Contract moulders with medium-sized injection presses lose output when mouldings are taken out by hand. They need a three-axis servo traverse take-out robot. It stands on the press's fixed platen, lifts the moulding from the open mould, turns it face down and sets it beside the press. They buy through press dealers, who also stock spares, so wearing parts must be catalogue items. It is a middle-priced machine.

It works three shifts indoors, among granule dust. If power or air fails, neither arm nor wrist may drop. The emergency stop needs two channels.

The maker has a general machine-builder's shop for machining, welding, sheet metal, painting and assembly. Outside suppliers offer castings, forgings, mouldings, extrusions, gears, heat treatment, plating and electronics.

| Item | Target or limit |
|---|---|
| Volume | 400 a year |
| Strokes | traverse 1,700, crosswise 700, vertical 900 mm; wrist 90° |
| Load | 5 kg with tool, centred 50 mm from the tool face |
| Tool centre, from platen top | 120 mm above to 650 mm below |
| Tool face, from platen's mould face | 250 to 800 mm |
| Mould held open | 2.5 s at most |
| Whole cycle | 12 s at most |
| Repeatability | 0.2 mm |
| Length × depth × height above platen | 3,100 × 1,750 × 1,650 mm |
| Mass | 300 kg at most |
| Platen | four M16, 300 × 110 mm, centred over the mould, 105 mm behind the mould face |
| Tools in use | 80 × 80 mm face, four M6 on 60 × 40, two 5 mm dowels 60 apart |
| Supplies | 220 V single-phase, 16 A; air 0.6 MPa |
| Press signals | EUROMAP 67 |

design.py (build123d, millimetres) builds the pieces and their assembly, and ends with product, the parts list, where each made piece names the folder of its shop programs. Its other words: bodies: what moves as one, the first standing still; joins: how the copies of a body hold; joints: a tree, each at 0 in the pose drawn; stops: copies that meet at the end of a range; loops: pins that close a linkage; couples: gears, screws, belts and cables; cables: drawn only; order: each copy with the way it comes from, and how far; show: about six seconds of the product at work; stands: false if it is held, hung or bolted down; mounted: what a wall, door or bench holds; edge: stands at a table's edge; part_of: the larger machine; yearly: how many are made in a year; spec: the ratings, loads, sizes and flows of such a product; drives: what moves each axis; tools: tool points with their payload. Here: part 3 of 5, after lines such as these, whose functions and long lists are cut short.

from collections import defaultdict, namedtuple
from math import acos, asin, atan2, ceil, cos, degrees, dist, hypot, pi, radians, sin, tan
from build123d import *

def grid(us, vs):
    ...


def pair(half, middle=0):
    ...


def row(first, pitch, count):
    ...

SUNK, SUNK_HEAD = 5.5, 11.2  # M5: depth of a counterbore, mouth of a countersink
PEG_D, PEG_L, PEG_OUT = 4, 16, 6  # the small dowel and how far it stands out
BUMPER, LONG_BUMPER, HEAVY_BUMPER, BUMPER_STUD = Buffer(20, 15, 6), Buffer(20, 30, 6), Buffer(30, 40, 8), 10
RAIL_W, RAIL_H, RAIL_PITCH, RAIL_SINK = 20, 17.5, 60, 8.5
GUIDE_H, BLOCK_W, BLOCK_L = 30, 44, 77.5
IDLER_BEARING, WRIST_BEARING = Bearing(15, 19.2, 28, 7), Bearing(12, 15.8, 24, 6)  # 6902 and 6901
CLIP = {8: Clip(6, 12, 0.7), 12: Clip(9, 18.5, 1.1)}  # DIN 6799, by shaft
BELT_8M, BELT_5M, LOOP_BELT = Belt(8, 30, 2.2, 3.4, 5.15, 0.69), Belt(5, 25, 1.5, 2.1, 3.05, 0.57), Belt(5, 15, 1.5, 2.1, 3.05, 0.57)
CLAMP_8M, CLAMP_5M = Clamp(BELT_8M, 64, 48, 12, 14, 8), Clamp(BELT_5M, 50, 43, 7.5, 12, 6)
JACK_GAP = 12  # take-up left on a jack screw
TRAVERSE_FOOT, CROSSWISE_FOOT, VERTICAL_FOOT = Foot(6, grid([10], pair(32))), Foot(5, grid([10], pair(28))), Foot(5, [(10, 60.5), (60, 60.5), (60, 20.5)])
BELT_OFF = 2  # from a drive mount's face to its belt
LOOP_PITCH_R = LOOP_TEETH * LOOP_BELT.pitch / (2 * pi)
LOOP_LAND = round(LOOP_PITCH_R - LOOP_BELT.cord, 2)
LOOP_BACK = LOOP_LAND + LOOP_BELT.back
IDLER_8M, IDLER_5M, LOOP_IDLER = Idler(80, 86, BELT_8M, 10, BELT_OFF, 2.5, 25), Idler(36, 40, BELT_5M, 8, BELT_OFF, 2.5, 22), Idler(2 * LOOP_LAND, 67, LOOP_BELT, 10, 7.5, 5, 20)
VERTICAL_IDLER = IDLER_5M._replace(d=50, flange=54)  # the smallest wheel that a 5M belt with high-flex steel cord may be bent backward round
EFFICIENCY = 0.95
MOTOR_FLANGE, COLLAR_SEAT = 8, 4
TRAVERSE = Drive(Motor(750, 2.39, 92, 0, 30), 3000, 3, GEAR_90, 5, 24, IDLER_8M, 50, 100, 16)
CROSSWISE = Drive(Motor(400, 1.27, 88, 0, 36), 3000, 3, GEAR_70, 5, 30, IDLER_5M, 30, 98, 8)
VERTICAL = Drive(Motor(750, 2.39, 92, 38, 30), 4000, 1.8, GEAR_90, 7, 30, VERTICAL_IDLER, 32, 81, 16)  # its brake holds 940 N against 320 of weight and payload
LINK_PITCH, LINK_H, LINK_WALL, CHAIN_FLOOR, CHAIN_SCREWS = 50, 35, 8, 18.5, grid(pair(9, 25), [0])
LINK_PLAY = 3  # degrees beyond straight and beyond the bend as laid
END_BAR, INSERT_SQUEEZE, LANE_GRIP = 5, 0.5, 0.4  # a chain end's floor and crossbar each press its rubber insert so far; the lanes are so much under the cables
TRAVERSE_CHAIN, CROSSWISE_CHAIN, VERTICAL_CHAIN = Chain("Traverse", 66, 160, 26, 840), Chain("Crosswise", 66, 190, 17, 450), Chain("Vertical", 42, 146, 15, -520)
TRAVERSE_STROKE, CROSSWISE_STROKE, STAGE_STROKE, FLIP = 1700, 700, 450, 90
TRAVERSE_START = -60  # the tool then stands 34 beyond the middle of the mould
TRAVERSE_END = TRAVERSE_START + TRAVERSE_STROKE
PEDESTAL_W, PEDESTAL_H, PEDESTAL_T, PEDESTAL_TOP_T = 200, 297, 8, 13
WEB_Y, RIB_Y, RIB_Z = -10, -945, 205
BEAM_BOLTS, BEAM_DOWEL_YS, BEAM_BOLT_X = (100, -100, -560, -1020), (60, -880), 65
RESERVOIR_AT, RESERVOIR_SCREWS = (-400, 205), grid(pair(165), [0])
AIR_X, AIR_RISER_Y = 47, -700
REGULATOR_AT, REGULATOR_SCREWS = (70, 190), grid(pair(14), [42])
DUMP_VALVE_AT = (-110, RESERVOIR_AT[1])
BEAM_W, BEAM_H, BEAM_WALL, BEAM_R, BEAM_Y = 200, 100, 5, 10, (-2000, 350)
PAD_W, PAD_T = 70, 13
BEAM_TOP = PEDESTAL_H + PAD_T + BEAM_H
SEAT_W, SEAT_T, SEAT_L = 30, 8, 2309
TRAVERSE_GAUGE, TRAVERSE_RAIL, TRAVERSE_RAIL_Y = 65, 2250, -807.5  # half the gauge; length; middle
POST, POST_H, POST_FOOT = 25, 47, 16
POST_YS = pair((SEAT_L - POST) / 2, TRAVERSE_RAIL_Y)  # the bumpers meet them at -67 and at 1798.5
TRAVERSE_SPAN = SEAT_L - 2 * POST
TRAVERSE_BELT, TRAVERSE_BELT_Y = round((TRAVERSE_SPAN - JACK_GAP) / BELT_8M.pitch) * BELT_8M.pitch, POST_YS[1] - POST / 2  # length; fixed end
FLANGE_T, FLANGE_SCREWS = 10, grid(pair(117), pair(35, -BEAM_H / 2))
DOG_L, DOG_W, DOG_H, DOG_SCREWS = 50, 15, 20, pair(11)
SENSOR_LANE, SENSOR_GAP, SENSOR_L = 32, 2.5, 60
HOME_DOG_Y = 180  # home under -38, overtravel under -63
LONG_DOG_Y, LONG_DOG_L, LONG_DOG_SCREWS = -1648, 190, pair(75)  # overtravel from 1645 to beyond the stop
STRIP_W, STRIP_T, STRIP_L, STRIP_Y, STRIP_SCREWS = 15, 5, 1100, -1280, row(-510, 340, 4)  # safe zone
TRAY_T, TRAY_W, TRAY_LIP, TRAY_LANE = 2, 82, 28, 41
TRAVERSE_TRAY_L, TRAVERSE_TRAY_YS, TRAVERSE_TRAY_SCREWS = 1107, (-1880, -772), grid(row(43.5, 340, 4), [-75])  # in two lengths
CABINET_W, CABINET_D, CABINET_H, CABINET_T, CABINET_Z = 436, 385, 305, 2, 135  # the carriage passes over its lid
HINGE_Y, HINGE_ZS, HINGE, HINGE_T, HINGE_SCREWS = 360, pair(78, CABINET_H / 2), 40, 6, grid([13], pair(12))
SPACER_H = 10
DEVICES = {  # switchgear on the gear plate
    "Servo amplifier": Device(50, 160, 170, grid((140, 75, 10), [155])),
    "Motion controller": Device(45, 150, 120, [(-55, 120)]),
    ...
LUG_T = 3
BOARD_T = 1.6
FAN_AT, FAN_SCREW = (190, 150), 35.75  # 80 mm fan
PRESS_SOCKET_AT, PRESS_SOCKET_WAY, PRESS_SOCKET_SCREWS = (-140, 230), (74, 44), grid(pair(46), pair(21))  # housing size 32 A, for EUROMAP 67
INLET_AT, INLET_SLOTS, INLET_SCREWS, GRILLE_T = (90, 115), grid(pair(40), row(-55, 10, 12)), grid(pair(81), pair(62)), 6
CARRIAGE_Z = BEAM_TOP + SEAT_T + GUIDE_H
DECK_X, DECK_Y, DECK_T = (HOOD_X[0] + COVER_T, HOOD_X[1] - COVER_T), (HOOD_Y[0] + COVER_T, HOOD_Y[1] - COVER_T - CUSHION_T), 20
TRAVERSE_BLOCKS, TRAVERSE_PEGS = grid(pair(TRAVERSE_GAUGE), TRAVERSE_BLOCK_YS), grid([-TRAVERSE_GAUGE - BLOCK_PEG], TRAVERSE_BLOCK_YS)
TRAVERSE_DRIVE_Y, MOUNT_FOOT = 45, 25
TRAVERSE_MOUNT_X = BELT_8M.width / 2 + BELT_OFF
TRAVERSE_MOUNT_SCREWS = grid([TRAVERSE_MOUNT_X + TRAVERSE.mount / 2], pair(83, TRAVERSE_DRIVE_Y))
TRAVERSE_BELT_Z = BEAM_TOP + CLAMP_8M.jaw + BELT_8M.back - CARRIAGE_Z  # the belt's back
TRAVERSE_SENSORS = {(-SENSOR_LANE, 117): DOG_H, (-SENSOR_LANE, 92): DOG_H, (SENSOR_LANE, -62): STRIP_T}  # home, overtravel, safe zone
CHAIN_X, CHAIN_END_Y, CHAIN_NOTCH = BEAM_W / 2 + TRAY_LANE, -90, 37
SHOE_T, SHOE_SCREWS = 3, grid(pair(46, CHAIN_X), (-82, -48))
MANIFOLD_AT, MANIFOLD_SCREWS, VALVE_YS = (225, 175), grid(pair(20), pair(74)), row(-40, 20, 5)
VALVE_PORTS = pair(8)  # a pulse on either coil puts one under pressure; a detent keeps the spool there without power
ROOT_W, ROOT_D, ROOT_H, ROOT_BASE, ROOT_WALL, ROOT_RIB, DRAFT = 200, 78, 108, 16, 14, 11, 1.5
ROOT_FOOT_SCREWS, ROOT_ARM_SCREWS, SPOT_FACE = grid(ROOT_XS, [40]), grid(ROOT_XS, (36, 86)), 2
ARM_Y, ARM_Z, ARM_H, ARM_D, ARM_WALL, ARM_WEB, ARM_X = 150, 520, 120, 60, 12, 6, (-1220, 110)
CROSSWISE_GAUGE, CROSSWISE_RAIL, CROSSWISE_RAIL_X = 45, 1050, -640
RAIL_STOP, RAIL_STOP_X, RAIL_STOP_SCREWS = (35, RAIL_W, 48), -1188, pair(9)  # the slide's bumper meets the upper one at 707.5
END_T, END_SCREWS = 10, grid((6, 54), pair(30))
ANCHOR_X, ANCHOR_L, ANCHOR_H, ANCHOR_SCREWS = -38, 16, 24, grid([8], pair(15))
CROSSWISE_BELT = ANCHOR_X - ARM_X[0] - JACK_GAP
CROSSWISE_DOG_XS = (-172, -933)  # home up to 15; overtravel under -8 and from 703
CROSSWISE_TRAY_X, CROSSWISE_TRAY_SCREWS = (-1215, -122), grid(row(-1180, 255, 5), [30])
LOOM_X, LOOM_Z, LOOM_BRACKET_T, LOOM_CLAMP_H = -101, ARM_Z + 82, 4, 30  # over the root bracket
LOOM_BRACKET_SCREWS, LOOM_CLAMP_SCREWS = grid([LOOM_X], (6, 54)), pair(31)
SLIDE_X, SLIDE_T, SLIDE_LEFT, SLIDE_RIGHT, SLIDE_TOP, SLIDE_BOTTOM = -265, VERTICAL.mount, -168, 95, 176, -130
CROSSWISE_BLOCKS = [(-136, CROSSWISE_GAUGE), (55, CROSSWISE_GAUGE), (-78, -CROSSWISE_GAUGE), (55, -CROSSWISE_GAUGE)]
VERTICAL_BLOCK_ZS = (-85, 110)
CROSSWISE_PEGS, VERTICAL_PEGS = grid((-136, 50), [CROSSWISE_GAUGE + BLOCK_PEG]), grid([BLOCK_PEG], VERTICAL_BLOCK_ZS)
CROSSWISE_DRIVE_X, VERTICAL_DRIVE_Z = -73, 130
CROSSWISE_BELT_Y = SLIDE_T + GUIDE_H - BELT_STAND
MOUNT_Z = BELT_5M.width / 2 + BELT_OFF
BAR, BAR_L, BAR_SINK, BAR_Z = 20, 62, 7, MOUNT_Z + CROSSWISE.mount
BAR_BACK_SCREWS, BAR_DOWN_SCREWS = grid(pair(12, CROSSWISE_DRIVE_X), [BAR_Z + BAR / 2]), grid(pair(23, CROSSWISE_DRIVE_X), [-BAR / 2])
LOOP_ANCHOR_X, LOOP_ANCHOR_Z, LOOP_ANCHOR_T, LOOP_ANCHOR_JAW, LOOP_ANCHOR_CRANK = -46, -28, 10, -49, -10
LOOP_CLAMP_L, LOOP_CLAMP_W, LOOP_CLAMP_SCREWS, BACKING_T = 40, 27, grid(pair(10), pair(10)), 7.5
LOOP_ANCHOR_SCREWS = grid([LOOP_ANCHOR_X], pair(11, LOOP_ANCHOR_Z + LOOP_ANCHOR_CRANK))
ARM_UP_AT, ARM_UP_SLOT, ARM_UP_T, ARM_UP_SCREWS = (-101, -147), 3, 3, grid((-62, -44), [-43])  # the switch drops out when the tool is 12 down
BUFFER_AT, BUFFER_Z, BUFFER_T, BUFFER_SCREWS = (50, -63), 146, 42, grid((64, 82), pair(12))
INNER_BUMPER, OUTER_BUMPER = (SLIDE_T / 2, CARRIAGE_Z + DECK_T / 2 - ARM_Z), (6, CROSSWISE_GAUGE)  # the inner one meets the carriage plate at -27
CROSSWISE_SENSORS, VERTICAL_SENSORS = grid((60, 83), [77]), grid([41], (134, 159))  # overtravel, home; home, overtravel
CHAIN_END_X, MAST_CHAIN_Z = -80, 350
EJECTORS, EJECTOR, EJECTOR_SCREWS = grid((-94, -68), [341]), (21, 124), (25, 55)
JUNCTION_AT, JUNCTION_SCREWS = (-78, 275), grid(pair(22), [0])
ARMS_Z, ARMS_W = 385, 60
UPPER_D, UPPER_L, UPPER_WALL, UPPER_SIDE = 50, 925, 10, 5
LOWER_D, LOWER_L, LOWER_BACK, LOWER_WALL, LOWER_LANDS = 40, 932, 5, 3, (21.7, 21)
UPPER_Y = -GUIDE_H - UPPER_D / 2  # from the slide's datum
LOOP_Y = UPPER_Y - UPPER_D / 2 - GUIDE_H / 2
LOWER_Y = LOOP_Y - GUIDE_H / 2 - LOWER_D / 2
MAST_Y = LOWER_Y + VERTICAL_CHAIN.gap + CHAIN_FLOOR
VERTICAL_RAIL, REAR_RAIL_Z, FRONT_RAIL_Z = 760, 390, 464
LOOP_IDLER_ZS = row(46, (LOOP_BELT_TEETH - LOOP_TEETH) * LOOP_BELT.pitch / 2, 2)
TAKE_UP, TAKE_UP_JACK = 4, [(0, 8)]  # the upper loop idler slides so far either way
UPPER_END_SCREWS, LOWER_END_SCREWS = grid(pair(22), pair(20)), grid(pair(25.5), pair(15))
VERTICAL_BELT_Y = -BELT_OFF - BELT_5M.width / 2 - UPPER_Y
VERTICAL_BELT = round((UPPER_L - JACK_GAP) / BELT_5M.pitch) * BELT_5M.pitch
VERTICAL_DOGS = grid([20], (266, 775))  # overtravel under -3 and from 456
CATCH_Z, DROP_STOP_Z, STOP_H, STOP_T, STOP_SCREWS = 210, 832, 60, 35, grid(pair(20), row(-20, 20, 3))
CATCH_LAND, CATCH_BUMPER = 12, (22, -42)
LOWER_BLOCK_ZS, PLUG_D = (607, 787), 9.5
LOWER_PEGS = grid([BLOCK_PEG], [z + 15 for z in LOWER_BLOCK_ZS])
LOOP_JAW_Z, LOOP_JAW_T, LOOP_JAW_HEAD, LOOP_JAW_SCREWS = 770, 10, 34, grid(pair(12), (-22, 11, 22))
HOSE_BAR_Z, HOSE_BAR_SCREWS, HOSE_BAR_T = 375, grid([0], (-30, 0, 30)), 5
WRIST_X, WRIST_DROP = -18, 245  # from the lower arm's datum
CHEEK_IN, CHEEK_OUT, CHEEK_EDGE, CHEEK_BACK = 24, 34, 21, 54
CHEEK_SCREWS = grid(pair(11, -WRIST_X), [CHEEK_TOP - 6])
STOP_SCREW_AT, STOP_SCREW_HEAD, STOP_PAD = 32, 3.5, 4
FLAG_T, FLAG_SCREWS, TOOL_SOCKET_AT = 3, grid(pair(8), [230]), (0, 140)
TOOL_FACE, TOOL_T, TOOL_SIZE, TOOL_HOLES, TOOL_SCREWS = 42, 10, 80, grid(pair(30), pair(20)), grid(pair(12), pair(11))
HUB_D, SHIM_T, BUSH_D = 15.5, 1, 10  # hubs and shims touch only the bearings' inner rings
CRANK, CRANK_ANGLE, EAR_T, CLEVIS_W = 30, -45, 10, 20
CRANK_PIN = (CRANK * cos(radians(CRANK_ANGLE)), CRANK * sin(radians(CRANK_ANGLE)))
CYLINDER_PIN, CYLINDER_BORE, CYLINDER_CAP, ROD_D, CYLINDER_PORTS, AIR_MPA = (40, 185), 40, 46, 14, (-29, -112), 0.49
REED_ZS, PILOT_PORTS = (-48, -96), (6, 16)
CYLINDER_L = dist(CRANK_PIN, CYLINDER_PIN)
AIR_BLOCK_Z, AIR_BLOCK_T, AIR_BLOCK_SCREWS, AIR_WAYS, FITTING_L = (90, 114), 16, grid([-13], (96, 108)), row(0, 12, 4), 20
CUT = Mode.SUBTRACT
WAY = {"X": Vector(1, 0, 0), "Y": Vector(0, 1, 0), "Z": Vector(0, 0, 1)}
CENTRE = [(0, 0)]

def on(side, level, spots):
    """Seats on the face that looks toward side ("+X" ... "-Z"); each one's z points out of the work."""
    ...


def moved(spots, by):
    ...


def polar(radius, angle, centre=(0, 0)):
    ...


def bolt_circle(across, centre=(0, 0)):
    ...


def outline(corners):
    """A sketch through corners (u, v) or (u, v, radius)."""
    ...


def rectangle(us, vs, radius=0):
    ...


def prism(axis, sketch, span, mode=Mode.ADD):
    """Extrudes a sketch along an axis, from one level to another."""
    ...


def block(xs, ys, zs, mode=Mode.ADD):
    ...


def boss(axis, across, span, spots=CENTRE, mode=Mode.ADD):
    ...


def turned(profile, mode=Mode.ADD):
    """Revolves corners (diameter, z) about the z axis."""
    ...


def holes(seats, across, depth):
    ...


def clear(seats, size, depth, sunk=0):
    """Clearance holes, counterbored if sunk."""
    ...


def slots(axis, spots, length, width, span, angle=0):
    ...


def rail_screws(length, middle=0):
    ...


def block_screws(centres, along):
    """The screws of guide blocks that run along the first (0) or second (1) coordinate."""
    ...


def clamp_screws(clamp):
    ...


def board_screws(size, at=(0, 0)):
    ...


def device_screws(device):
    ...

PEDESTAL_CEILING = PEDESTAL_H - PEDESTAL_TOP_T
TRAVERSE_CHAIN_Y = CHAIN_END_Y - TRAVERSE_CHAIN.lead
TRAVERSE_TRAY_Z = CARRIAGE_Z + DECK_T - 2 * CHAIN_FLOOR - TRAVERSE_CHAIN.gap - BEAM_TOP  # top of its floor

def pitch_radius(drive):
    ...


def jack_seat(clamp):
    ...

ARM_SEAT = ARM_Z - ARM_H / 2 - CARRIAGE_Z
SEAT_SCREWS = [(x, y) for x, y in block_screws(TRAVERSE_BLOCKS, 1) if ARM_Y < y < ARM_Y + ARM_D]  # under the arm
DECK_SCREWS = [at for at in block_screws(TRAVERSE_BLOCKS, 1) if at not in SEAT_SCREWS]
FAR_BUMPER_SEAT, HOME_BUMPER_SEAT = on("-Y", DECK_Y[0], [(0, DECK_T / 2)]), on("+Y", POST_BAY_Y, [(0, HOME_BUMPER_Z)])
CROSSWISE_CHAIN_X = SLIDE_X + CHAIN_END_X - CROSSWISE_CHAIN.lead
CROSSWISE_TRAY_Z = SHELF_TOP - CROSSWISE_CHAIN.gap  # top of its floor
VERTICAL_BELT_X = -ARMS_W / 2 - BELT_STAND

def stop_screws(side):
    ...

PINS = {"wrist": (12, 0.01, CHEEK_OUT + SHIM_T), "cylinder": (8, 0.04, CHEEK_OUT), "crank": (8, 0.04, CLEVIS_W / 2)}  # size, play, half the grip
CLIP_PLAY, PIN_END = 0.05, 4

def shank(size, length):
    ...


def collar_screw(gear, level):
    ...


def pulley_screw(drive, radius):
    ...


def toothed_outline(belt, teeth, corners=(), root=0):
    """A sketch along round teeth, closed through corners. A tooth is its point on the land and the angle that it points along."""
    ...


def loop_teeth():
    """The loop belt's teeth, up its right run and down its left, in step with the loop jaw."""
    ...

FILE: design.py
def make_loop_belt():
    """Endless, with its teeth inside."""
    low, high = LOOP_IDLER_ZS
    with BuildSketch() as band:
        with Locations((0, (low + high) / 2)):
            SlotCenterToCenter(high - low, 2 * LOOP_BACK, rotation=90)
    with BuildPart() as loop:
        prism("Y", band.sketch, pair(LOOP_BELT.width / 2))
        prism("Y", toothed_outline(LOOP_BELT, loop_teeth()[::-1]), pair(LOOP_BELT.width), CUT)
    return loop.part


def make_chain_link(chain, end=False):
    """From its studs at x = 0 to its eyes at one pitch; the chain bends toward +y. An end link has a floor with two M5 inserts."""
    half, high = chain.width / 2, LINK_H / 2
    inside, split = half - LINK_WALL, half - LINK_WALL / 2
    with BuildPart() as link:
        for side in (-1, 1):
            prism("Z", outline([(-high, -high, high - 0.1), (32, -high), (32, high), (-high, high, high - 0.1)]), (side * inside, side * (split - 0.1)))
            prism("Z", outline([(18, -high), (LINK_PITCH + high, -high, high - 0.1), (LINK_PITCH + high, high, high - 0.1), (18, high)]), (side * (split + 0.1), side * half))
            block((18, 32), pair(high), (side * inside, side * half))
            boss("Z", 10, (side * inside, side * half))
        boss("Z", 10.2, pair(half), [(LINK_PITCH, 0)], CUT)
        block((10, 40), (high - (END_BAR if end else 3), high), pair(inside))
        block((4, 46), (-CHAIN_FLOOR, END_BAR - high) if end else (-high, 3 - high), pair(inside - 0.3))
        block((18, 32), (-high, 3 - high), pair(inside))
        if end:
            holes(on("-Y", -CHAIN_FLOOR, CHAIN_SCREWS), 5, 6)
    return link.part


def make_cable_clamp(chain):
    """A rubber insert, drawn free: the chain end's crossbar squeezes it onto the floor, and each lane shut on its cable."""
    along = pair(4, LINK_PITCH / 2)
    with BuildPart() as clamp:
        block(along, pair(LINK_H / 2 - END_BAR + INSERT_SQUEEZE), pair(chain.width / 2 - LINK_WALL))
        for (aside, high), across in lanes_of[chain]:
            boss("X", across - LANE_GRIP, along, [(high, aside)], CUT)
    return clamp.part


def make_loom_clamp():
    """Holds the loom where it leaves the hood. Its layers are drawn as one block"""
    middle = LOOM_Z - ARM_Z - ARM_H / 2 - LOOM_BRACKET_T
    with BuildPart() as clamp:
        block(pair(7), pair(37), (0, LOOM_CLAMP_H))
        for (aside, high), across in lanes_of[CROSSWISE_CHAIN]:
            boss("X", across, pair(7), [(aside, middle + high)], CUT)
        clear(on("-Z", 0, grid([0], LOOM_CLAMP_SCREWS)), 4, LOOM_CLAMP_H)
    return clamp.part


def make_bumper(buffer):
    with BuildPart() as bumper:
        turned([*shank(buffer.stud, BUMPER_STUD), (buffer.stud, 0), (buffer.d, 0), (buffer.d - 2, buffer.high, 2), (0, buffer.high)])
    return bumper.part


def make_sensor():
    """Its sensing face lies at z = 0."""
    with BuildPart() as sensor:
        turned([(0, 0), (11, 0), (12, 0.5), (12, SENSOR_L - 3), (8, SENSOR_L), (0, SENSOR_L)])
    return sensor.part


CYLINDER_PORT_SEATS = on("+X", CYLINDER_CAP / 2, grid([0], CYLINDER_PORTS))


def make_cylinder():
    """It hangs from its rear eye at the origin, along -z. Barrel, end caps and eye are drawn as one, without seals and cushion needles"""
    half = CYLINDER_CAP / 2
    with BuildPart() as barrel:
        prism("Z", rectangle(pair(half), pair(half), 5), (-122, -18))
        prism("Y", outline([(-10, -18), (10, -18), (10, 10, 9.9), (-10, 10, 9.9)]), pair(CHEEK_IN - 0.2))
        boss("Y", 8, pair(CHEEK_IN), mode=CUT)
        turned([(0, -26), (20, -26), (20, -40), (CYLINDER_BORE, -40), (CYLINDER_BORE, -99), (20, -99), (20, -115), (ROD_D + 0.06, -115), (ROD_D + 0.06, -122), (0, -122)], CUT)
        holes(CYLINDER_PORT_SEATS, 5, half - 7)
        for z in REED_ZS:
            block((-half - 3, -half), pair(3), pair(12, z))  # reed switches
    return barrel.part


def make_piston_rod():
    """Run out, with its clevis on the crank pin. A spear on each side of the piston shuts in an air cushion over the last 9 of the flip's stroke."""
    eye = -CYLINDER_L
    with BuildPart() as rod:
        turned([(0, -73.2), (19.94, -73.2), (19.94, -83.7), (CYLINDER_BORE - 0.06, -83.7), (CYLINDER_BORE - 0.06, -97.7), (19.94, -97.7), (19.94, -108.2),
                (ROD_D, -108.2), (ROD_D, eye + 36), (0, eye + 36)])
        prism("Y", outline([(-8, eye + 38), (-8, eye - 8, 7.9), (8, eye - 8, 7.9), (8, eye + 38)]), pair(CLEVIS_W / 2))
        block(pair(10), pair(EAR_T / 2 + 0.2), (eye - 10, eye + 31), CUT)
        boss("Y", 8, pair(CLEVIS_W), [(0, eye)], CUT)
    return rod.part


def make_fitting():
    with BuildPart() as fitting:
        turned([(2.5, -4), (5, -4), (5, 0), (10, 0), (10, FITTING_L - 4), (8, FITTING_L - 4), (8, FITTING_L - 2), (11, FITTING_L - 2), (11, FITTING_L), (6, FITTING_L), (6, 5), (2.5, 5)])
    return fitting.part


def make_flow_control():
    """A banjo with a needle, and a check valve that shuts the cylinder's air in unless the other port is fed. Its tube enters along -y."""
    with BuildPart() as valve:
        turned([(0, -4), (5, -4), (5, 0), (13, 0), (13, 22), (5, 22), (5, 24), (8, 24), (8, 28), (0, 28)])
        boss("Y", 10, (0, 18), [(0, 8)])
        boss("X", 8, (0, 12), grid([0], PILOT_PORTS))  # a tap of its own feed, and its pilot
        boss("Y", 6, (0, 18), [(0, 8)], CUT)
        boss("X", 4, (5, 12), grid([0], PILOT_PORTS), CUT)
        boss("Z", 2.5, (-4, 8), mode=CUT)
    return valve.part


def make_hole_plug():
    with BuildPart() as plug:
        turned([(0, 0.8), (11, 0.8), (12, 0), (PLUG_D - 0.1, 0), (PLUG_D - 0.1, -LOWER_WALL), (PLUG_D + 0.7, -LOWER_WALL), (PLUG_D - 0.7, -6), (7.8, -6), (7.8, -0.5), (0, -0.5)])
        block(pair(1), pair(PLUG_D), (-6, -0.5), CUT)  # slits let the barbs spring in
        block(pair(PLUG_D), pair(1), (-6, -0.5), CUT)
    return plug.part


def make_ejector():
    """It lies against y = 0, with its two ports below and its silencer above."""
    width, high = EJECTOR
    with BuildPart() as ejector:
        prism("Z", rectangle(pair(width / 2), (-width, 0), 2), (0, 70))
        boss("Z", width - 2, (70, high), [(0, -width / 2)])
        holes(on("-Z", 0, grid(pair(5), [-width / 2])), 6, 12)
        clear(on("-Y", -width, grid([0], EJECTOR_SCREWS)), 4, width)
    return ejector.part


def make_junction_box():
    with BuildPart() as box:
        prism("Y", rectangle(pair(28), pair(8), 3), (0, LUG_T))
        prism("Y", rectangle(pair(16), pair(38), 3), (0, 24))
        clear(on("-Y", 0, JUNCTION_SCREWS), 4, LUG_T)
    return box.part


def make_manifold():
    with BuildPart() as manifold:
        block(pair(28), pair(80), (0, LUG_T))
        block(pair(28), pair(67), (0, 25))
        clear(on("-Z", 0, MANIFOLD_SCREWS), 5, LUG_T)
        holes(on("+Z", 25, [(0, -58)]), 10, 16)
        block(pair(20), pair(5, 58), (25, 33))  # socket for all ten coils
    return manifold.part


def make_valve():
    with BuildPart() as valve:
        block(pair(16), pair(9), (0, 27))
        for side in (-1, 1):
            prism("X", rectangle(pair(9), (2, 36), 3), (side * 16, side * 34))  # coils
        holes(on("+Z", 27, grid(VALVE_PORTS, [0])), 6, 10)
    return valve.part


def make_reservoir():
    """It lies against x = 0."""
    with BuildPart() as tank:
        boss("Y", 90, pair(150), [(AIR_X, 0)])
        fillet(tank.edges().filter_by(GeomType.CIRCLE), 30)
        block((0, LUG_T), pair(175), pair(15))
        boss("Y", 18, pair(158), [(AIR_X, 0)])
        clear(on("-X", 0, RESERVOIR_SCREWS), 5, LUG_T)
        boss("Y", 84, pair(122), [(AIR_X, 0)], CUT)
        boss("Y", 10, pair(158), [(AIR_X, 0)], CUT)
    return tank.part


def make_regulator():
    """Its bracket lies against x = 0."""
    with BuildPart() as unit:
        block((0, LUG_T), pair(22), (10, 50))
        block((0, 30), pair(20), (10, 16))
        prism("Z", rectangle(pair(20, AIR_X), pair(20), 5), pair(18))
        boss("Z", 30, (18, 58), [(AIR_X, 0)])  # knob
        boss("Z", 34, (-95, -18), [(AIR_X, 0)])  # bowl
        boss("Z", 10, (-108, -95), [(AIR_X, 0)])  # drain
        boss("X", 34, (67, 82))  # gauge and pressure sensor
        boss("Y", 10, pair(20), [(AIR_X, 0)], CUT)
        clear(on("-X", 0, REGULATOR_SCREWS), 5, LUG_T)
    return unit.part


def make_dump_valve():
    """Its bracket lies against x = 0. A check valve in its inlet keeps the reservoir full; turned and padlocked, it vents the reservoir and the valves."""
    with BuildPart() as unit:
        block((0, LUG_T), pair(22), (10, 50))
        block((0, 30), pair(20), (10, 16))
        prism("Z", rectangle(pair(20, AIR_X), pair(30), 5), pair(18))
        boss("Z", 32, (18, 30), [(AIR_X, 0)])
        block(pair(4, AIR_X), pair(22), (30, 46))  # handle
        boss("X", 7, pair(4, AIR_X), [(13, 38)], CUT)
        boss("Z", 18, (-50, -18), [(AIR_X, 0)])  # silencer
        boss("Y", 10, pair(30), [(AIR_X, 0)], CUT)
        clear(on("-X", 0, REGULATOR_SCREWS), 5, LUG_T)
    return unit.part


def make_device(name):
    """A piece of switchgear with two lugs, and a terminal strip at each end of its top."""
    device = DEVICES[name]
    with BuildPart() as unit:
        block(pair(device.w / 2), pair(device.l / 2), (0, device.h - 10))
        block(pair(8), pair(device.l / 2 + 10), (0, LUG_T))
        for y in pair(device.l / 2 - 14):
            block(pair(device.w / 2 - 3), pair(10, y), (device.h - 10, device.h))
        if device.h > 100:
            for z in row(12, 8, 7):
                block((device.w / 2 - 10, device.w / 2), pair(device.l / 2), (z, z + 5), CUT)  # cooling ribs
        clear(on("-Z", 0, device_screws(device)), 4, LUG_T)
    return unit.part


def make_fan():
    with BuildPart() as fan:
        prism("Z", rectangle(pair(40), pair(40), 4), (0, 25))
        turned([(34, 0), (76, 0), (76, 25), (34, 25)], CUT)
        with Locations((0, 0, 12.5)), PolarLocations(27, 7):
            Box(24, 1.5, 20, rotation=(40, 0, 0))
        clear(on("-Z", 0, grid(pair(FAN_SCREW), pair(FAN_SCREW))), 4, 25)
    return fan.part


def make_panel_part(head, size=20, bore=0):
    """A head on z = 0 over a threaded neck. Contacts and pins are left out"""
    with BuildPart() as part:
        turned([(bore, -16), (size, -16), (size, 0), *head, (bore, head[-1][1])])
    return part.part


DOME_SEAT, DOME_THREAD = 34, 50
BEACON_BASE = [(62, 0), (62, 30), (58, DOME_SEAT), (DOME_THREAD, DOME_SEAT), (DOME_THREAD, DOME_SEAT + 8)]
GLAND_HEAD = [(26, 0), (26, 5), (22, 5), (22, 10), (25, 10), (25, 24, 5)]
SOCKET_HEAD = [(28, 0), (28, 3), (22, 3), (22, 14)]
STOP_HEAD = [(30, 0), (30, 10), (20, 10), (20, 18), (40, 18), (40, 30, 8)]
SWITCH_HEAD = [(54, 0), (54, 5), (40, 5), (40, 16)]


def make_main_switch():
    with BuildPart() as switch:
        add(make_panel_part(SWITCH_HEAD, 22))
        prism("Z", rectangle(pair(5), pair(20), 3), (16, 32))
        boss("X", 7, pair(5), [(11, 24)], CUT)  # for a padlock
    return switch.part


def make_press_socket():
    """A bulkhead housing on z = 0. Its contacts and levers are left out"""
    length, width = (size / 2 - 1 for size in PRESS_SOCKET_WAY)
    with BuildPart() as socket:
        prism("Z", rectangle(pair(51), pair(28), 4), (0, 4))
        prism("Z", rectangle(pair(length + 4), pair(width + 4), 4), (4, 28))
        prism("Z", rectangle(pair(length), pair(width), 3), (-16, 0))
        prism("Z", rectangle(pair(length), pair(width), 3), (12, 28), CUT)
        clear(on("-Z", 0, PRESS_SOCKET_SCREWS), 4, 4)
    return socket.part


def make_filter_grille():
    """It lies on z = 0. The mat behind its slots is left out"""
    with BuildPart() as grille:
        prism("Z", rectangle(pair(88), pair(69), 5), (0, GRILLE_T))
        prism("Z", rectangle(pair(74), pair(61), 3), (0, GRILLE_T - 2), CUT)
        slots("Z", INLET_SLOTS, 60, 6, (0, GRILLE_T))
        clear(on("-Z", 0, INLET_SCREWS), 4, GRILLE_T)
    return grille.part


def make_hinge_leaf(side):
    """On the frame's face at z = 0: the frame's leaf (1) has the pin and the outer knuckles, the door's (-1) lies on the door."""
    pin, on_door = [(0, HINGE_T + 1)], side < 0
    with BuildPart() as leaf:
        block((side * 4.5, side * HINGE / 2), pair(HINGE / 2), (CABINET_T * on_door, HINGE_T))
        for span in [pair(HINGE / 4 - 0.1)] if on_door else [(-HINGE / 2, -HINGE / 4), (HINGE / 4, HINGE / 2)]:
            boss("Y", 8, span, pin)
            block((side * 2.5, side * 4.5), span, (3, HINGE_T))
        boss("Y", 4 + 0.1 * on_door, pair(HINGE / 2), pin, CUT if on_door else Mode.ADD)
        clear(on("+Z", HINGE_T, [(side * x, y) for x, y in HINGE_SCREWS]), 4, HINGE_T)
    return leaf.part


def make_beacon_dome():
    with BuildPart() as dome:
        turned([(DOME_THREAD, 8), (DOME_THREAD, 0), (66, 0), (58, 60, 26), (0, 60), (0, 57), (52, 57, 23), (59, 8)])
    return dome.part


def make_tool_socket():
    with BuildPart() as socket:
        turned([(0, -10), (12, -10), (12, 0), (26, 0), (26, 4), (18, 4), (18, 16), (13, 16), (13, 6), (0, 6)])
    return socket.part


def make_grommet(size):
    def ring(grow):
        return rectangle(pair(size[0] / 2 + grow), pair(size[1] / 2 + grow), 4 + grow)

    with BuildPart() as grommet:
        prism("Y", ring(0), (0, CABINET_T))
        prism("Y", ring(1), (-1.5, 0))
        prism("Y", ring(3), (CABINET_T, CABINET_T + 1.5))
        prism("Y", ring(-1.5), pair(10), CUT)
    return grommet.part


# ================================================================ putting it together
X, Y, Z = WAY.values()
BEAM = Pos(0, 0, BEAM_TOP)
CABINET = Pos(0, BEAM_Y[1] + FLANGE_T, CABINET_Z)
CARRIAGE = Pos(0, 0, CARRIAGE_Z)
ARM = Pos(0, ARM_Y, ARM_Z)
SLIDE = Pos(SLIDE_X, ARM_Y - GUIDE_H - SLIDE_T, ARM_Z)
UPPER = SLIDE * Pos(0, UPPER_Y, ARMS_Z - ARM_Z)
LOWER = SLIDE * Pos(0, LOWER_Y, ARMS_Z - ARM_Z)
WRIST = LOWER * Pos(WRIST_X, 0, -WRIST_DROP)
CYLINDER = WRIST * Pos(CYLINDER_PIN[0], 0, CYLINDER_PIN[1]) * Rot(0, degrees(asin((CYLINDER_PIN[0] - CRANK_PIN[0]) / CYLINDER_L)), 0)

places, bodies, lanes_of = defaultdict(list), defaultdict(list), defaultdict(list)
joins, joints, couples, loops, drives, cables, order = [], [], [], [], [], [], []
benches = [order]  # the steps of the robot, and of each group that is being built aside


def frame(origin, x, z):
    return Location(Plane(origin, x, z))


def spot(at, *point):
    return (at * Pos(*point)).position


def axes(at):
    plane = Plane(at)
    return plane.x_dir, plane.y_dir, plane.z_dir


def listed(vector):
    return [round(v, 4) + 0 for v in vector]


def copy(piece, body, at):
    places[piece].append(at)
    bodies[body].append(f"{piece}-{len(places[piece])}")
    return bodies[body][-1]


def step(names, way, travel):
    benches[-1].append({"put": names, "from": listed(way), "travel": travel})


def put(piece, body, at, way=None, travel=60):
    """Places a copy and brings it in from a way, or else along its own z."""
    name = copy(piece, body, at)
    step([name], axes(at)[2] if way is None else way, travel)
    return name


def fasten(piece, body, at, seats, travel=50):
    names = [copy(piece, body, at * seat) for seat in seats]
    step(names, axes(at * seats[0])[2], travel)
    return names


def join(kind, first, *others):
    joins.extend([other, first, kind] for other in others)


def start_group():
    benches.append([])


def put_group(name, way, travel):
    steps = benches.pop()
    benches[-1].append({"group": name, "steps": steps})
    step(["@" + name], way, travel)


def joint(name, kind, on_body, body, at, axis, **more):
    joints.append({"name": name, "type": kind, "on": on_body, "moves": body, "at": listed(at), "axis": listed(axis), **more})


def fit_rail(piece, length, body, at):
    put(piece, body, at)
    fasten("Cap screw M5x16" if body == "base" else "Cap screw M5x20", body, at, on("+Z", RAIL_H - RAIL_SINK, grid(rail_screws(length), [0])))


def fit_dog(body, at, screw, piece="Sensor dog", screws=DOG_SCREWS):
    put(piece, body, at)
    fasten(screw, body, at, on("+Z", DOG_H - SUNK, grid(screws, [0])))


def fit_pegs(into, body, at, seats):
    join("press", into, *fasten("Small dowel", body, at, [seat * Pos(0, 0, PEG_OUT - PEG_L) for seat in seats], PEG_L))


def fit_sensor(body, face, reach):
    """Screws a proximity switch through a face until it stands out by reach on the far side."""
    put("Proximity switch", body, face * Pos(0, 0, -reach))
    put("Switch nut", body, face)


def fit_idler(name, size, kind, body, at, screw):
    def bearing(z, way):
        rings = [copy("Idler bearing outer ring", name, at * Pos(0, 0, z)), copy("Idler bearing inner ring", body, at * Pos(0, 0, z))]
        step(rings, way, 30)
        return rings[0]

    axis = axes(at)[2]
    start_group()
    idler = put(f"{size} idler", name, at)
    join("press", idler, bearing(kind.inner, -axis), bearing(kind.outer - IDLER_BEARING.width, axis))
    put("Slide axle" if kind is VERTICAL_IDLER else f"{size} axle", body, at, -axis)
    put_group(name, axis, 40)
    fasten(screw, body, at, on("+Z", kind.outer, CENTRE))
    joint(name, "hinge", body, name, spot(at, 0, 0, kind.inner + 3), axis)
    return idler


def fit_drive(axis_name, drive, body, at, sense, motor_turn, idler_size, idler_screw):
    """An omega drive. at: on the mount's face, level with the belt's back; x along the belt, y toward the pulley."""
    title, gear, axis = axis_name.capitalize(), drive.gear, axes(at)[2]
    wheel, rotor = axis_name + " pulley", axis_name + " rotor"
    centre = at * Pos(0, drive.rise, 0)
    face = centre * Pos(0, 0, -drive.mount)
    flange, keyed = face * Pos(0, 0, -gear.length) * Rot(0, 0, motor_turn), Rot(0, 0, 90)
    reducer = [copy(f"{title} reducer", body, face), copy(f"{title} reducer input", rotor, face), copy(f"{title} reducer output", wheel, face * keyed)]
    step(reducer, -axis, 50)
    screw, sunk = ("Countersunk screw M5x16", 0) if drive is CROSSWISE else ("Cap screw M6x20", gear.screw)
    fasten(screw, body, centre, on("+Z", -sunk, bolt_circle(gear.circle)))
    put(f"Key {gear.key}", wheel, face * keyed, axes(at)[1], 8)
    hub = centre * Pos(0, 0, BELT_OFF - 1) * keyed
    toothed = put(f"{title} pulley", wheel, hub, travel=30)
    fasten("Set screw M6x8", wheel, hub, pulley_screw(drive, gear.shaft / 2 + 8), 22)
    motor = [copy(f"{title} motor", body, flange), copy(f"{title} rotor", rotor, flange)]
    step(motor, -axis, 50)
    fasten("Cap screw M4x12", rotor, face, collar_screw(gear, COLLAR_SEAT))
    join("clamp", reducer[1], motor[1])
    fasten("Cap screw M5x20", body, flange, on("-Z", -MOTOR_FLANGE, bolt_circle(gear.motor_circle)))
    joint(wheel, "hinge", body, wheel, spot(face, 0, 0, -5), axis)
    joint(rotor, "hinge", body, rotor, spot(flange, 0, 0, -8), axis)
    wrap = f"{title} belt wrap-1"
    couples.append({"follows": wheel, "drive": axis_name, "ratio": round(sense * degrees(1 / pitch_radius(drive)), 4), "between": [toothed, f"{title} belt-1"], "belt": wrap})
    couples.append({"follows": rotor, "drive": wheel, "ratio": drive.ratio, "between": reducer[1:], "unit": True})
    for k, x in enumerate(pair(drive.spread), 1):
        idler = fit_idler(f"{axis_name} idler {k}", idler_size, drive.idler, body, at * Pos(x, drive.idler.d / 2, 0), idler_screw)
        couples.append({"follows": f"{axis_name} idler {k}", "drive": axis_name, "between": [idler, f"{title} belt-1"], "friction": True})  # the bight's back turns it, against the pulley's sense
    force = int(drive.motor.torque * drive.ratio * EFFICIENCY * 1000 / pitch_radius(drive))  # continuous, up to the motor's rated 3000 rpm
    drives.append({"joint": axis_name, "by": motor, "rated": force, "peak": int(drive.overload * force), "speed": round(drive.rpm / 60 / drive.ratio * 2 * pi * pitch_radius(drive)), "brake": drive.motor.brake > 0})
    return at


def belt_ends(start, length):
    """start: the belt's land at its fixed end, x along it."""
    return start, start * Pos(length, 0, 0) * Rot(0, 0, 180)


def fit_jaws(jaws, clamp, body, ends):
    for jaw, end in zip(jaws, ends):
        put(jaw, body, end * Pos(0, 0, -clamp.jaw), travel=8)

def fit_belt(title, clamp, body, ends, drive_body, drive_at, anchors):
    """Threads a belt through its drive, closes and jacks its clamps, and bolts them down. anchors: each end's abutment, gap, jack screw and foot."""
    kind = "Traverse" if clamp is CLAMP_8M else "Arm"
    benches[-1].append({"put": [copy(f"{title} belt", body, ends[0]), copy(f"{title} belt wrap", drive_body, drive_at)], "in_place": "threaded"})
    for end, (anchor, gap, jack, foot) in zip(ends, anchors):
        cap = end * Pos(0, 0, clamp.belt.back)
        put(f"{kind} belt block", body, cap, travel=8)
        fasten("Cap screw M5x25" if clamp is CLAMP_8M else "Cap screw M5x20", body, cap, on("+Z", clamp.block, clamp_screws(clamp)), 26)
        if gap:
            put(f"Lock nut M{clamp.jack}", body, cap * jack_seat(clamp)[0], axes(cap)[2], 20)
        fasten(f"Cap screw M{clamp.jack}x{jack}", body, cap, on("-X", -anchor - gap, [(0, clamp.block / 2)]))
        if foot:
            fasten(f"Flanged screw M{foot.screw}x20", body, end, on("+Z", 0, foot.spots), 26)


def chain_pivots(chain, travel):
    """The pivots of a chain whose moving end has gone travel toward its bend."""
    radius = chain.gap / 2

    def walk(bend):
        points, turn = [(0, 0)], 2 * asin(LINK_PITCH / chain.gap)
        while points[-1][0] + LINK_PITCH <= bend:
            points.append((points[-1][0] + LINK_PITCH, 0))
        short = bend - points[-1][0]
        reach = hypot(short, radius)
        angle = acos(min((reach ** 2 + radius ** 2 - LINK_PITCH ** 2) / (2 * reach * radius), 1)) - atan2(short, radius)
        while angle <= pi:
            points.append(polar(radius, angle - pi / 2, (bend, radius)))
            angle += turn
        while len(points) <= chain.links:
            u, v = points[-1]
            points.append((u - (LINK_PITCH ** 2 - (chain.gap - v) ** 2) ** 0.5, chain.gap))
        return points

    bend = (chain.links * LINK_PITCH - pi * radius + travel - chain.lead) / 2
    for _ in range(6):
        bend += (travel - chain.lead - walk(bend)[-1][0]) / 2
    return walk(bend)


def chain_headings(chain, travel):
    points = chain_pivots(chain, travel)
    return [degrees(atan2(abs(b[1] - a[1]), b[0] - a[0])) for a, b in zip(points, points[1:])]


def chain_bends(chain, travel):
    headings = chain_headings(chain, travel)
    return [b - a for a, b in zip([0] + headings, headings)]


def link_name(chain, k):
    return f"{chain.name.lower()} link {k + 1}"


def link_places(chain):
    return [CHAIN_AT[chain] * Pos(*point) * Rot(0, 0, heading) for point, heading in zip(chain_pivots(chain, 0), chain_headings(chain, 0))]


CHAIN_AT = {
    TRAVERSE_CHAIN: BEAM * frame((CHAIN_X, TRAVERSE_CHAIN_Y, TRAVERSE_TRAY_Z + CHAIN_FLOOR), -Y, -X),
    CROSSWISE_CHAIN: ARM * frame((CROSSWISE_CHAIN_X, ARM_D + TRAY_LANE, CROSSWISE_TRAY_Z + CHAIN_FLOOR), -X, Y),
    VERTICAL_CHAIN: SLIDE * frame((0, MAST_Y - CHAIN_FLOOR, MAST_CHAIN_Z), Z, X),
}


def fit_chain(chain, fixed, moving, fixed_t, moving_t, floor_inward):
    at, axis = CHAIN_AT[chain], axes(CHAIN_AT[chain])[2]
    first, last = at * Pos(-LINK_PITCH, 0, 0), at * Pos(-chain.lead, chain.gap, 0) * Rot(0, 0, 180) * Rot(180 * floor_inward, 0, 0)
    names, before = [copy(f"{chain.name} chain end", fixed, first)], fixed
    most = degrees(2 * asin(LINK_PITCH / chain.gap))
    for k, (place, bend) in enumerate(zip(link_places(chain), chain_bends(chain, 0))):
        names.append(copy(f"{chain.name} chain link", link_name(chain, k), place))
        free = {"range": [round(-bend - LINK_PLAY, 1), round(most - bend + LINK_PLAY, 1)], "limp": True}  # the stops inside the cheeks are left out
        bedded = {"range": [-0.5, 1.5]}
        joint(link_name(chain, k), "hinge", before, link_name(chain, k), place.position, axis, **(free if k else bedded))
        before = link_name(chain, k)
    names.append(copy(f"{chain.name} chain end", moving, last))
    loops.append({"between": [before, moving], "at": listed(last.position), "axis": listed(axis)})
    order.extend({"put": [name], "in_place": "opened"} for name in names)  # the chain comes snapped together, and is laid in whole
    for body, seat, thick in ((fixed, first, fixed_t), (moving, last, moving_t)):
        head = "Countersunk" if body == "lower arm" else "Button"
        fasten(f"{head} screw M5x{10 if thick > 3 else 8}", body, seat, on("-Y", -CHAIN_FLOOR - thick, CHAIN_SCREWS), 12)
    for end, body, seat in ((names[0], fixed, first), (names[-1], moving, last * Rot(180 * floor_inward, 0, 0))):
        clamp = copy(f"{chain.name} cable clamp", body, seat)
        order.append({"put": [clamp], "in_place": "opened"})  # its layers go in between the cables, one by one
        join("clamp", end, clamp)  # the chain end's snap-on crossbar squeezes it


def fit_board(piece, size, body, at):
    fasten("Spacer M3", body, at, on("+Z", 0, board_screws(size)))
    put(piece, body, at * Pos(0, 0, SPACER_H))
    fasten("Cap screw M3x6", body, at, on("+Z", SPACER_H + BOARD_T, board_screws(size)))


def fit_panel_part(piece, body, seat, wall, nut="Panel nut M20"):
    name = put(piece, body, seat)
    put(nut, body, seat * Pos(0, 0, -wall) * Rot(180, 0, 0), travel=20)
    return name


def fit_clinched(piece, sheet, seats):
    join("press", sheet, *fasten(piece, "base", CABINET, seats, 15))


def fit_earth(sheet, seat):
    """seat: on a sheet's outer face, with z pointing inward."""
    at = CABINET * seat
    join("press", sheet, put("Earth stud", "base", at, -axes(at)[2], 20))
    put("Ring terminal", "base", at * Pos(0, 0, CABINET_T), travel=20)
    put("Earth nut", "base", at * Pos(0, 0, CABINET_T + 1), travel=20)


def fit_pin(name, body, at, shim=None):
    size, _, grip = PINS[name]
    seat = WRIST * frame((at[0], 0, at[1]), X, Y)
    put(f"{name.capitalize()} pin", body, seat, travel=80)
    for end in (seat, seat * Rot(180, 0, 0)):
        if shim:
            put(shim, body, end * Pos(0, 0, grip - SHIM_T), travel=15)
        put(f"Clip {CLIP[size].groove}", body, end * Pos(0, 0, grip + CLIP_PLAY) * Rot(0, 0, 180), X, 15)


def fit_cheek(name, side):
    face = "+Y" if side > 0 else "-Y"
    start_group()
    cheek = put(f"{name} cheek", "lower arm", WRIST)
    seat = WRIST * on(face, side * (CHEEK_OUT - WRIST_BEARING.width), CENTRE)[0]
    rings = [copy("Wrist bearing outer ring", "lower arm", seat), copy("Wrist bearing inner ring", "wrist", seat)]
    step(rings, Y * side, 20)
    join("press", cheek, rings[0], *fasten("Bush", "lower arm", WRIST, on(face, side * CHEEK_IN, [CYLINDER_PIN])))
    for seat in stop_screws(side):
        put("Lock nut M5", "lower arm", WRIST * seat)
        head = WRIST * seat * Pos(0, 0, TOOL_FACE - TOOL_T - CHEEK_EDGE - STOP_SCREW_HEAD - STOP_PAD)
        step([copy("Stop screw M5x16", "lower arm", head), copy("Stop pad", "lower arm", head)], axes(head)[2], 60)
    put_group(f"{name.lower()} cheek", Y * side, 60)
    fasten("Cap screw M5x20", "lower arm", WRIST, on(face, side * CHEEK_OUT, CHEEK_SCREWS))


joint("traverse", "slide", "base", "carriage", spot(CARRIAGE, -TRAVERSE_GAUGE, 90, -20), -Y, range=[TRAVERSE_START, TRAVERSE_END])
joint("crosswise", "slide", "carriage", "slide", spot(ARM, SLIDE_X, -10, CROSSWISE_GAUGE), -X, range=[0, CROSSWISE_STROKE])
joint("vertical", "slide", "slide", "upper arm", spot(SLIDE, 0, -20, 0), -Z, range=[0, STAGE_STROKE])
joint("telescope", "slide", "upper arm", "lower arm", spot(UPPER, 0, -UPPER_D / 2 - 10, LOOP_JAW_Z), -Z, range=[0, STAGE_STROKE])
joint("flip", "hinge", "lower arm", "wrist", WRIST.position, -Y, range=[0, FLIP])

# ---- pedestal and beam: MAG fillet welds
foot = put("Foot plate", "base", Pos())
web = put("Pedestal web", "base", Pos(0, WEB_Y, 0))
sides = [put(f"Pedestal {name}", "base", Pos(side * (PEDESTAL_W - PEDESTAL_T) / 2, 0, 0), X * side) for name, side in (("front", -1), ("rear", 1))]
rib = put("Pedestal rib", "base", Pos(0, RIB_Y, 0), travel=120)
top = put("Pedestal top", "base", Pos(0, 0, PEDESTAL_H))
for plate in (foot, web, rib, top):
    join("weld", plate, *sides)
join("press", top, *fasten("Dowel", "base", Pos(), on("+Z", PEDESTAL_CEILING + 1, grid([BEAM_BOLT_X], BEAM_DOWEL_YS))))
start_group()
join("weld", put("Beam", "base", BEAM),
     *[put("Beam pad", "base", Pos(side * BEAM_BOLT_X, 0, PEDESTAL_H + PAD_T / 2), -Z) for side in (-1, 1)],
     *[put("Rail seat", "base", BEAM * Pos(x, TRAVERSE_RAIL_Y, 0) * Rot(0, 0, 180 * (x < 0))) for x in pair(TRAVERSE_GAUGE)],
     put("Beam flange", "base", BEAM * Pos(0, BEAM_Y[1], 0), Y))
put_group("beam", Z, 100)
fasten("Cap screw M12x25", "base", Pos(), on("-Z", PEDESTAL_CEILING, grid(pair(BEAM_BOLT_X), BEAM_BOLTS)), PEDESTAL_H + 25)
for piece, at, screws in (("Air reservoir", RESERVOIR_AT, RESERVOIR_SCREWS), ("Filter regulator", REGULATOR_AT, REGULATOR_SCREWS), ("Dump valve", DUMP_VALVE_AT, REGULATOR_SCREWS)):
    put(piece, "base", Pos(PEDESTAL_W / 2, *at), X)
    fasten("Button screw M5x10", "base", Pos(PEDESTAL_W / 2, *at), on("+X", LUG_T, screws), 12)
for x in pair(TRAVERSE_GAUGE):
    fit_rail("Traverse rail", TRAVERSE_RAIL, "base", BEAM * frame((x, TRAVERSE_RAIL_Y, SEAT_T), Y, Z))
for x, y in TRAVERSE_BLOCKS:
    put("Guide block", "carriage", BEAM * frame((x, y, SEAT_T), -Y, Z), Y, 400)
fit_dog("base", BEAM * frame((-SENSOR_LANE, HOME_DOG_Y, 0), Y, Z), "Cap screw M5x20")
fit_dog("base", BEAM * frame((-SENSOR_LANE, LONG_DOG_Y, 0), Y, Z), "Cap screw M5x20", "Long dog", LONG_DOG_SCREWS)
put("Zone strip", "base", BEAM * Pos(SENSOR_LANE, STRIP_Y, 0))
fasten("Countersunk screw M5x10", "base", BEAM * Pos(SENSOR_LANE, STRIP_Y, 0), on("+Z", STRIP_T, grid([0], STRIP_SCREWS)))
for y in TRAVERSE_TRAY_YS:
    put("Traverse tray", "base", BEAM * Pos(BEAM_W / 2, y, TRAVERSE_TRAY_Z), X)
    fasten("Button screw M5x8", "base", BEAM * Pos(0, y, 0), on("+X", BEAM_W / 2 + TRAY_T, TRAVERSE_TRAY_SCREWS), 12)
put("Hose grommet", "base", BEAM * frame((BEAM_W / 2 + AIR_X, AIR_RISER_Y - 10, TRAVERSE_TRAY_Z - TRAY_T), X, -Y), Z, 20)
for y in POST_YS:
    put("End stop", "base", BEAM * Pos(0, y, SEAT_T))
    fasten("Cap screw M8x30", "base", BEAM * Pos(0, y, SEAT_T), on("+Z", POST_FOOT, grid(pair(TRAVERSE_GAUGE), [0])))

# ---- traverse axis
TRAVERSE_AT = CARRIAGE * frame((TRAVERSE_MOUNT_X, TRAVERSE_DRIVE_Y, TRAVERSE_BELT_Z), -Y, -X)
TRAVERSE_ENDS = belt_ends(BEAM * frame((0, TRAVERSE_BELT_Y, CLAMP_8M.jaw), -Y, Z), TRAVERSE_BELT)
fit_jaws(["Traverse belt jaw"] * 2, CLAMP_8M, "base", TRAVERSE_ENDS)
start_group()
fit_pegs(put("Carriage plate", "carriage", CARRIAGE), "carriage", CARRIAGE, on("-Z", 0, TRAVERSE_PEGS))
put_group("carriage plate", Z, 60)
fasten("Cap screw M5x20", "carriage", CARRIAGE, on("+Z", DECK_T - SUNK, DECK_SCREWS))
fasten("Cap screw M5x12", "carriage", CARRIAGE, on("+Z", ARM_SEAT - SUNK, SEAT_SCREWS))
fasten("Heavy bumper", "carriage", CARRIAGE, FAR_BUMPER_SEAT, BUMPER_STUD)
fasten("Long bumper", "carriage", CARRIAGE, HOME_BUMPER_SEAT, BUMPER_STUD)
start_group()
put("Traverse mount", "carriage", CARRIAGE)
fit_drive("traverse", TRAVERSE, "carriage", TRAVERSE_AT, 1, 0, "Traverse", "Button screw M10x40")
put_group("traverse drive", Z, 150)
fasten("Cap screw M8x40", "carriage", CARRIAGE, on("+Z", DECK_T + MOUNT_FOOT, TRAVERSE_MOUNT_SCREWS))
fit_belt("Traverse", CLAMP_8M, "base", TRAVERSE_ENDS, "carriage", TRAVERSE_AT, [(POST, 0, 40, TRAVERSE_FOOT), (POST, TRAVERSE_SPAN - TRAVERSE_BELT, 50, TRAVERSE_FOOT)])
for at, high in TRAVERSE_SENSORS.items():
    fit_sensor("carriage", CARRIAGE * Pos(*at, DECK_T), CARRIAGE_Z + DECK_T - BEAM_TOP - high - SENSOR_GAP)
put("Chain shoe", "carriage", CARRIAGE * Pos(0, 0, DECK_T))
fasten("Cap screw M5x12", "carriage", CARRIAGE, on("+Z", DECK_T + SHOE_T, SHOE_SCREWS))

# ---- crosswise arm
ROOT = Pos(0, ARM_Y + ARM_D, CARRIAGE_Z + DECK_T)
put("Crosswise arm", "carriage", ARM, travel=150)
put("Root bracket", "carriage", ROOT, travel=150)
fasten("Cap screw M10x35", "carriage", ROOT, on("+Z", ROOT_BASE, ROOT_FOOT_SCREWS))
fasten("Cap screw M8x25", "carriage", ROOT, on("+Y", ROOT_WALL, ROOT_ARM_SCREWS))
for z in pair(CROSSWISE_GAUGE):
    fit_rail("Crosswise rail", CROSSWISE_RAIL, "carriage", ARM * frame((CROSSWISE_RAIL_X, 0, z), X, -Y))
for x, z in sorted(CROSSWISE_BLOCKS, reverse=True):
    put("Guide block", "slide", ARM * frame((SLIDE_X + x, 0, z), X, -Y), -X, 1100)
for z in pair(CROSSWISE_GAUGE):
    at = ARM * frame((RAIL_STOP_X, 0, z), X, -Y)
    put("Rail stop", "carriage", at)
    fasten("Cap screw M6x60", "carriage", at, on("+Z", RAIL_STOP[2], grid(RAIL_STOP_SCREWS, [0])), 65)
put("Arm end plate", "carriage", ARM * Pos(ARM_X[0], 0, 0), -X)
fasten("Cap screw M6x20", "carriage", ARM, on("-X", ARM_X[0] - END_T, END_SCREWS))
put("Belt anchor", "carriage", ARM * Pos(ANCHOR_X, 0, 0), -Y, 30)
fasten("Cap screw M6x35", "carriage", ARM * Pos(ANCHOR_X, 0, 0), on("-Y", -ANCHOR_H, ANCHOR_SCREWS), 36)
for x in CROSSWISE_DOG_XS:
    fit_dog("carriage", ARM * Pos(x, ARM_WALL / 2, ARM_H / 2), "Cap screw M5x25")
put("Crosswise tray", "carriage", ARM * Pos(0, ARM_D, CROSSWISE_TRAY_Z), Y)
fasten("Button screw M5x10", "carriage", ARM, on("+Y", ARM_D + TRAY_T, CROSSWISE_TRAY_SCREWS), 12)
CROSSWISE_AT = SLIDE * frame((CROSSWISE_DRIVE_X, CROSSWISE_BELT_Y, MOUNT_Z), X, -Z)

# ---- slide, built on the bench with both drives
VERTICAL_AT = SLIDE * frame((VERTICAL_BELT_X, 0, VERTICAL_DRIVE_Z), Z, -Y)
start_group()
slide = put("Slide plate", "slide", SLIDE)
fit_pegs(slide, "slide", SLIDE, on("+Y", SLIDE_T, CROSSWISE_PEGS))
fit_pegs(slide, "slide", SLIDE, on("-Y", 0, VERTICAL_PEGS))
fit_drive("vertical", VERTICAL, "slide", VERTICAL_AT, 1, 180, "Vertical", "Flanged screw M8x35")
start_group()
put("Crosswise mount", "slide", SLIDE)
put("Mount bar", "slide", SLIDE)
fasten("Cap screw M6x20", "slide", SLIDE, on("+Z", BAR_Z + BAR - BAR_SINK, BAR_DOWN_SCREWS))
fit_drive("crosswise", CROSSWISE, "slide", CROSSWISE_AT, -1, 180, "Slide", "Flanged screw M8x30")
put_group("crosswise drive", -Y, 150)
fasten("Cap screw M6x20", "slide", SLIDE, on("+Y", SLIDE_T - BAR_SINK, BAR_BACK_SCREWS))
put("Loop anchor", "slide", SLIDE * Pos(0, 0, LOOP_ANCHOR_Z), -Y, 120)
fasten("Cap screw M5x20", "slide", SLIDE, on("+Y", SLIDE_T - SUNK, LOOP_ANCHOR_SCREWS))
put("Buffer bracket", "slide", SLIDE * Pos(0, 0, BUFFER_Z), -Y)
fasten("Cap screw M8x35", "slide", SLIDE, on("+Y", SLIDE_T, moved(BUFFER_SCREWS, (0, BUFFER_Z))))
for piece, seats in (("Long bumper", on("+X", SLIDE_RIGHT, [INNER_BUMPER])), ("Long bumper", on("-X", SLIDE_LEFT, [OUTER_BUMPER])),
                     ("Heavy bumper", on("+Z", BUFFER_Z + BUFFER_T / 2, [BUFFER_AT])), ("Bumper", on("-Z", BUFFER_Z - BUFFER_T / 2, [BUFFER_AT]))):
    fasten(piece, "slide", SLIDE, seats, 12)
for z in VERTICAL_BLOCK_ZS:
    put("Guide block", "slide", SLIDE * frame((0, -GUIDE_H, z), Z, Y), -Y, 20)
fasten("Cap screw M5x16", "slide", SLIDE, on("+Y", SLIDE_T - SUNK, block_screws(grid([0], VERTICAL_BLOCK_ZS), 1)))
put_group("slide", -Y, 320)
fasten("Cap screw M5x16", "slide", SLIDE, on("-Y", SUNK, block_screws(CROSSWISE_BLOCKS, 0)), 20)
CROSSWISE_ENDS = belt_ends(ARM * frame((ANCHOR_X, -CLAMP_5M.jaw, 0), -X, -Y), CROSSWISE_BELT)
fit_jaws(["Arm belt jaw", "Crosswise tension jaw"], CLAMP_5M, "carriage", CROSSWISE_ENDS)
fit_belt("Crosswise", CLAMP_5M, "carriage", CROSSWISE_ENDS, "slide", CROSSWISE_AT, [(ANCHOR_L, 0, 35, None), (END_T, JACK_GAP, 35, CROSSWISE_FOOT)])
for seat in on("-Y", 0, CROSSWISE_SENSORS):
    fit_sensor("slide", SLIDE * seat, SLIDE_T + GUIDE_H + (ARM_WALL - DOG_W) / 2 - SENSOR_GAP)
for seat in on("+Y", SLIDE_T, VERTICAL_SENSORS):
    fit_sensor("slide", SLIDE * seat, SLIDE_T - UPPER_Y - VERTICAL_DOGS[0][0] - DOG_W / 2 - SENSOR_GAP)

# ---- telescope
start_group()
put("Upper arm", "upper arm", UPPER)
put("Take-up block", "upper arm", UPPER * Pos(0, 0, LOOP_IDLER_ZS[1]))
fit_rail("Vertical rail", VERTICAL_RAIL, "upper arm", UPPER * frame((0, UPPER_D / 2, REAR_RAIL_Z), Z, Y))
fit_rail("Vertical rail", VERTICAL_RAIL, "upper arm", UPPER * frame((0, -UPPER_D / 2, FRONT_RAIL_Z), Z, -Y))
for z in LOWER_BLOCK_ZS:
    put("Guide block", "lower arm", UPPER * frame((0, -UPPER_D / 2, z), Z, -Y), Z, 400)
for at in VERTICAL_DOGS:
    fit_dog("upper arm", UPPER * frame((ARMS_W / 2, *at), Z, X), "Cap screw M5x25")
put("Drop stop", "upper arm", UPPER * Pos(ARMS_W / 2, 0, DROP_STOP_Z), X)
fasten("Cap screw M5x45", "upper arm", UPPER * Pos(ARMS_W / 2, 0, DROP_STOP_Z), on("+X", STOP_T, STOP_SCREWS))
put_group("upper arm", Z, 450)
CATCH = UPPER * Pos(ARMS_W / 2, 0, CATCH_Z)
put("Catch block", "upper arm", CATCH, X)
fasten("Cap screw M5x25", "upper arm", CATCH, on("+X", CATCH_LAND, STOP_SCREWS))
fasten("Heavy bumper", "upper arm", CATCH, on("+Z", STOP_H / 2, [CATCH_BUMPER]), 12)
for z, side, level, way in ((-END_T, "-Z", -END_T, -Z), (UPPER_L, "+Z", UPPER_L + END_T, Z)):
    put("Upper end plate", "upper arm", UPPER * Pos(0, 0, z), way)
    fasten("Cap screw M5x20", "upper arm", UPPER, on(side, level, UPPER_END_SCREWS))
fasten("Cap screw M6x50", "upper arm", UPPER, on("+Z", UPPER_L + END_T, TAKE_UP_JACK))
VERTICAL_ENDS = belt_ends(UPPER * frame((-ARMS_W / 2 - CLAMP_5M.jaw, VERTICAL_BELT_Y, 0), Z, -X), VERTICAL_BELT)
fit_jaws(["Arm belt jaw", "Vertical tension jaw"], CLAMP_5M, "upper arm", VERTICAL_ENDS)
fit_belt("Vertical", CLAMP_5M, "upper arm", VERTICAL_ENDS, "slide", VERTICAL_AT, [(END_T, 0, 25, None), (END_T, UPPER_L - VERTICAL_BELT, 35, VERTICAL_FOOT)])
loop_idlers = []
for k, (z, side) in enumerate(zip(LOOP_IDLER_ZS, (-1, 1)), 1):
    mesh = next(degrees(angle) for (_, level), angle in loop_teeth() if side * (level - z) > 0)
    at = UPPER * frame((0, -UPPER_D / 2, z), X, -Y) * Rot(0, 0, mesh)
    loop_idlers.append(fit_idler(f"loop idler {k}", "Loop", LOOP_IDLER, "upper arm", at, f"Button screw M10x{35 + 5 * side}"))
loop = copy("Loop belt", "upper arm", UPPER * Pos(0, LOOP_Y - UPPER_Y, 0))
order.append({"put": [loop], "in_place": "threaded"})
couples.append({"follows": "telescope", "drive": "vertical", "ratio": 1, "between": ["Loop backing plate-2", "Loop backing plate-1"], "belt": loop})  # the toothed clamps on its opposite runs
couples.append({"follows": "loop idler 1", "drive": "vertical", "ratio": round(-degrees(1 / LOOP_PITCH_R), 4), "between": [loop_idlers[0], "Loop backing plate-1"], "belt": loop})
couples.append({"follows": "loop idler 2", "drive": "loop idler 1", "between": loop_idlers[::-1], "belt": loop})
ANCHORED, CARRIED = SLIDE * Pos(0, LOOP_Y, LOOP_ANCHOR_Z) * Rot(0, 0, 180), LOWER * Pos(0, LOOP_Y - LOWER_Y, LOOP_JAW_Z)
for body, at in (("slide", ANCHORED), ("lower arm", CARRIED)):
    put("Loop backing plate", body, at * Pos(LOOP_LAND - BACKING_T, 0, 0), -Y)
fasten("Cap screw M4x25", "slide", ANCHORED, on("+X", -LOOP_ANCHOR_JAW, LOOP_CLAMP_SCREWS), 26)
ARM_UP_X = LOOP_ANCHOR_X - LOOP_ANCHOR_T / 2 - ARM_UP_T
put("Switch bracket", "slide", SLIDE * Pos(ARM_UP_X, 0, 0), -X, 20)
fasten("Cap screw M4x12", "slide", SLIDE, on("-X", ARM_UP_X, ARM_UP_SCREWS), 20)
fit_sensor("slide", SLIDE * on("-X", ARM_UP_X, [ARM_UP_AT])[0], WRIST_X - CHEEK_EDGE - FLAG_T - SENSOR_GAP - ARM_UP_X)
fasten("Switch nut", "slide", SLIDE, on("+X", ARM_UP_X + ARM_UP_T, [ARM_UP_AT]), 10)
start_group()
lower = put("Lower arm", "lower arm", LOWER)
fit_pegs(lower, "lower arm", LOWER, on("+Y", LOWER_D / 2, LOWER_PEGS))
put("Hose bar", "lower arm", LOWER * Pos(0, LOWER_WALL - LOWER_D / 2, HOSE_BAR_Z), -Z, 450)
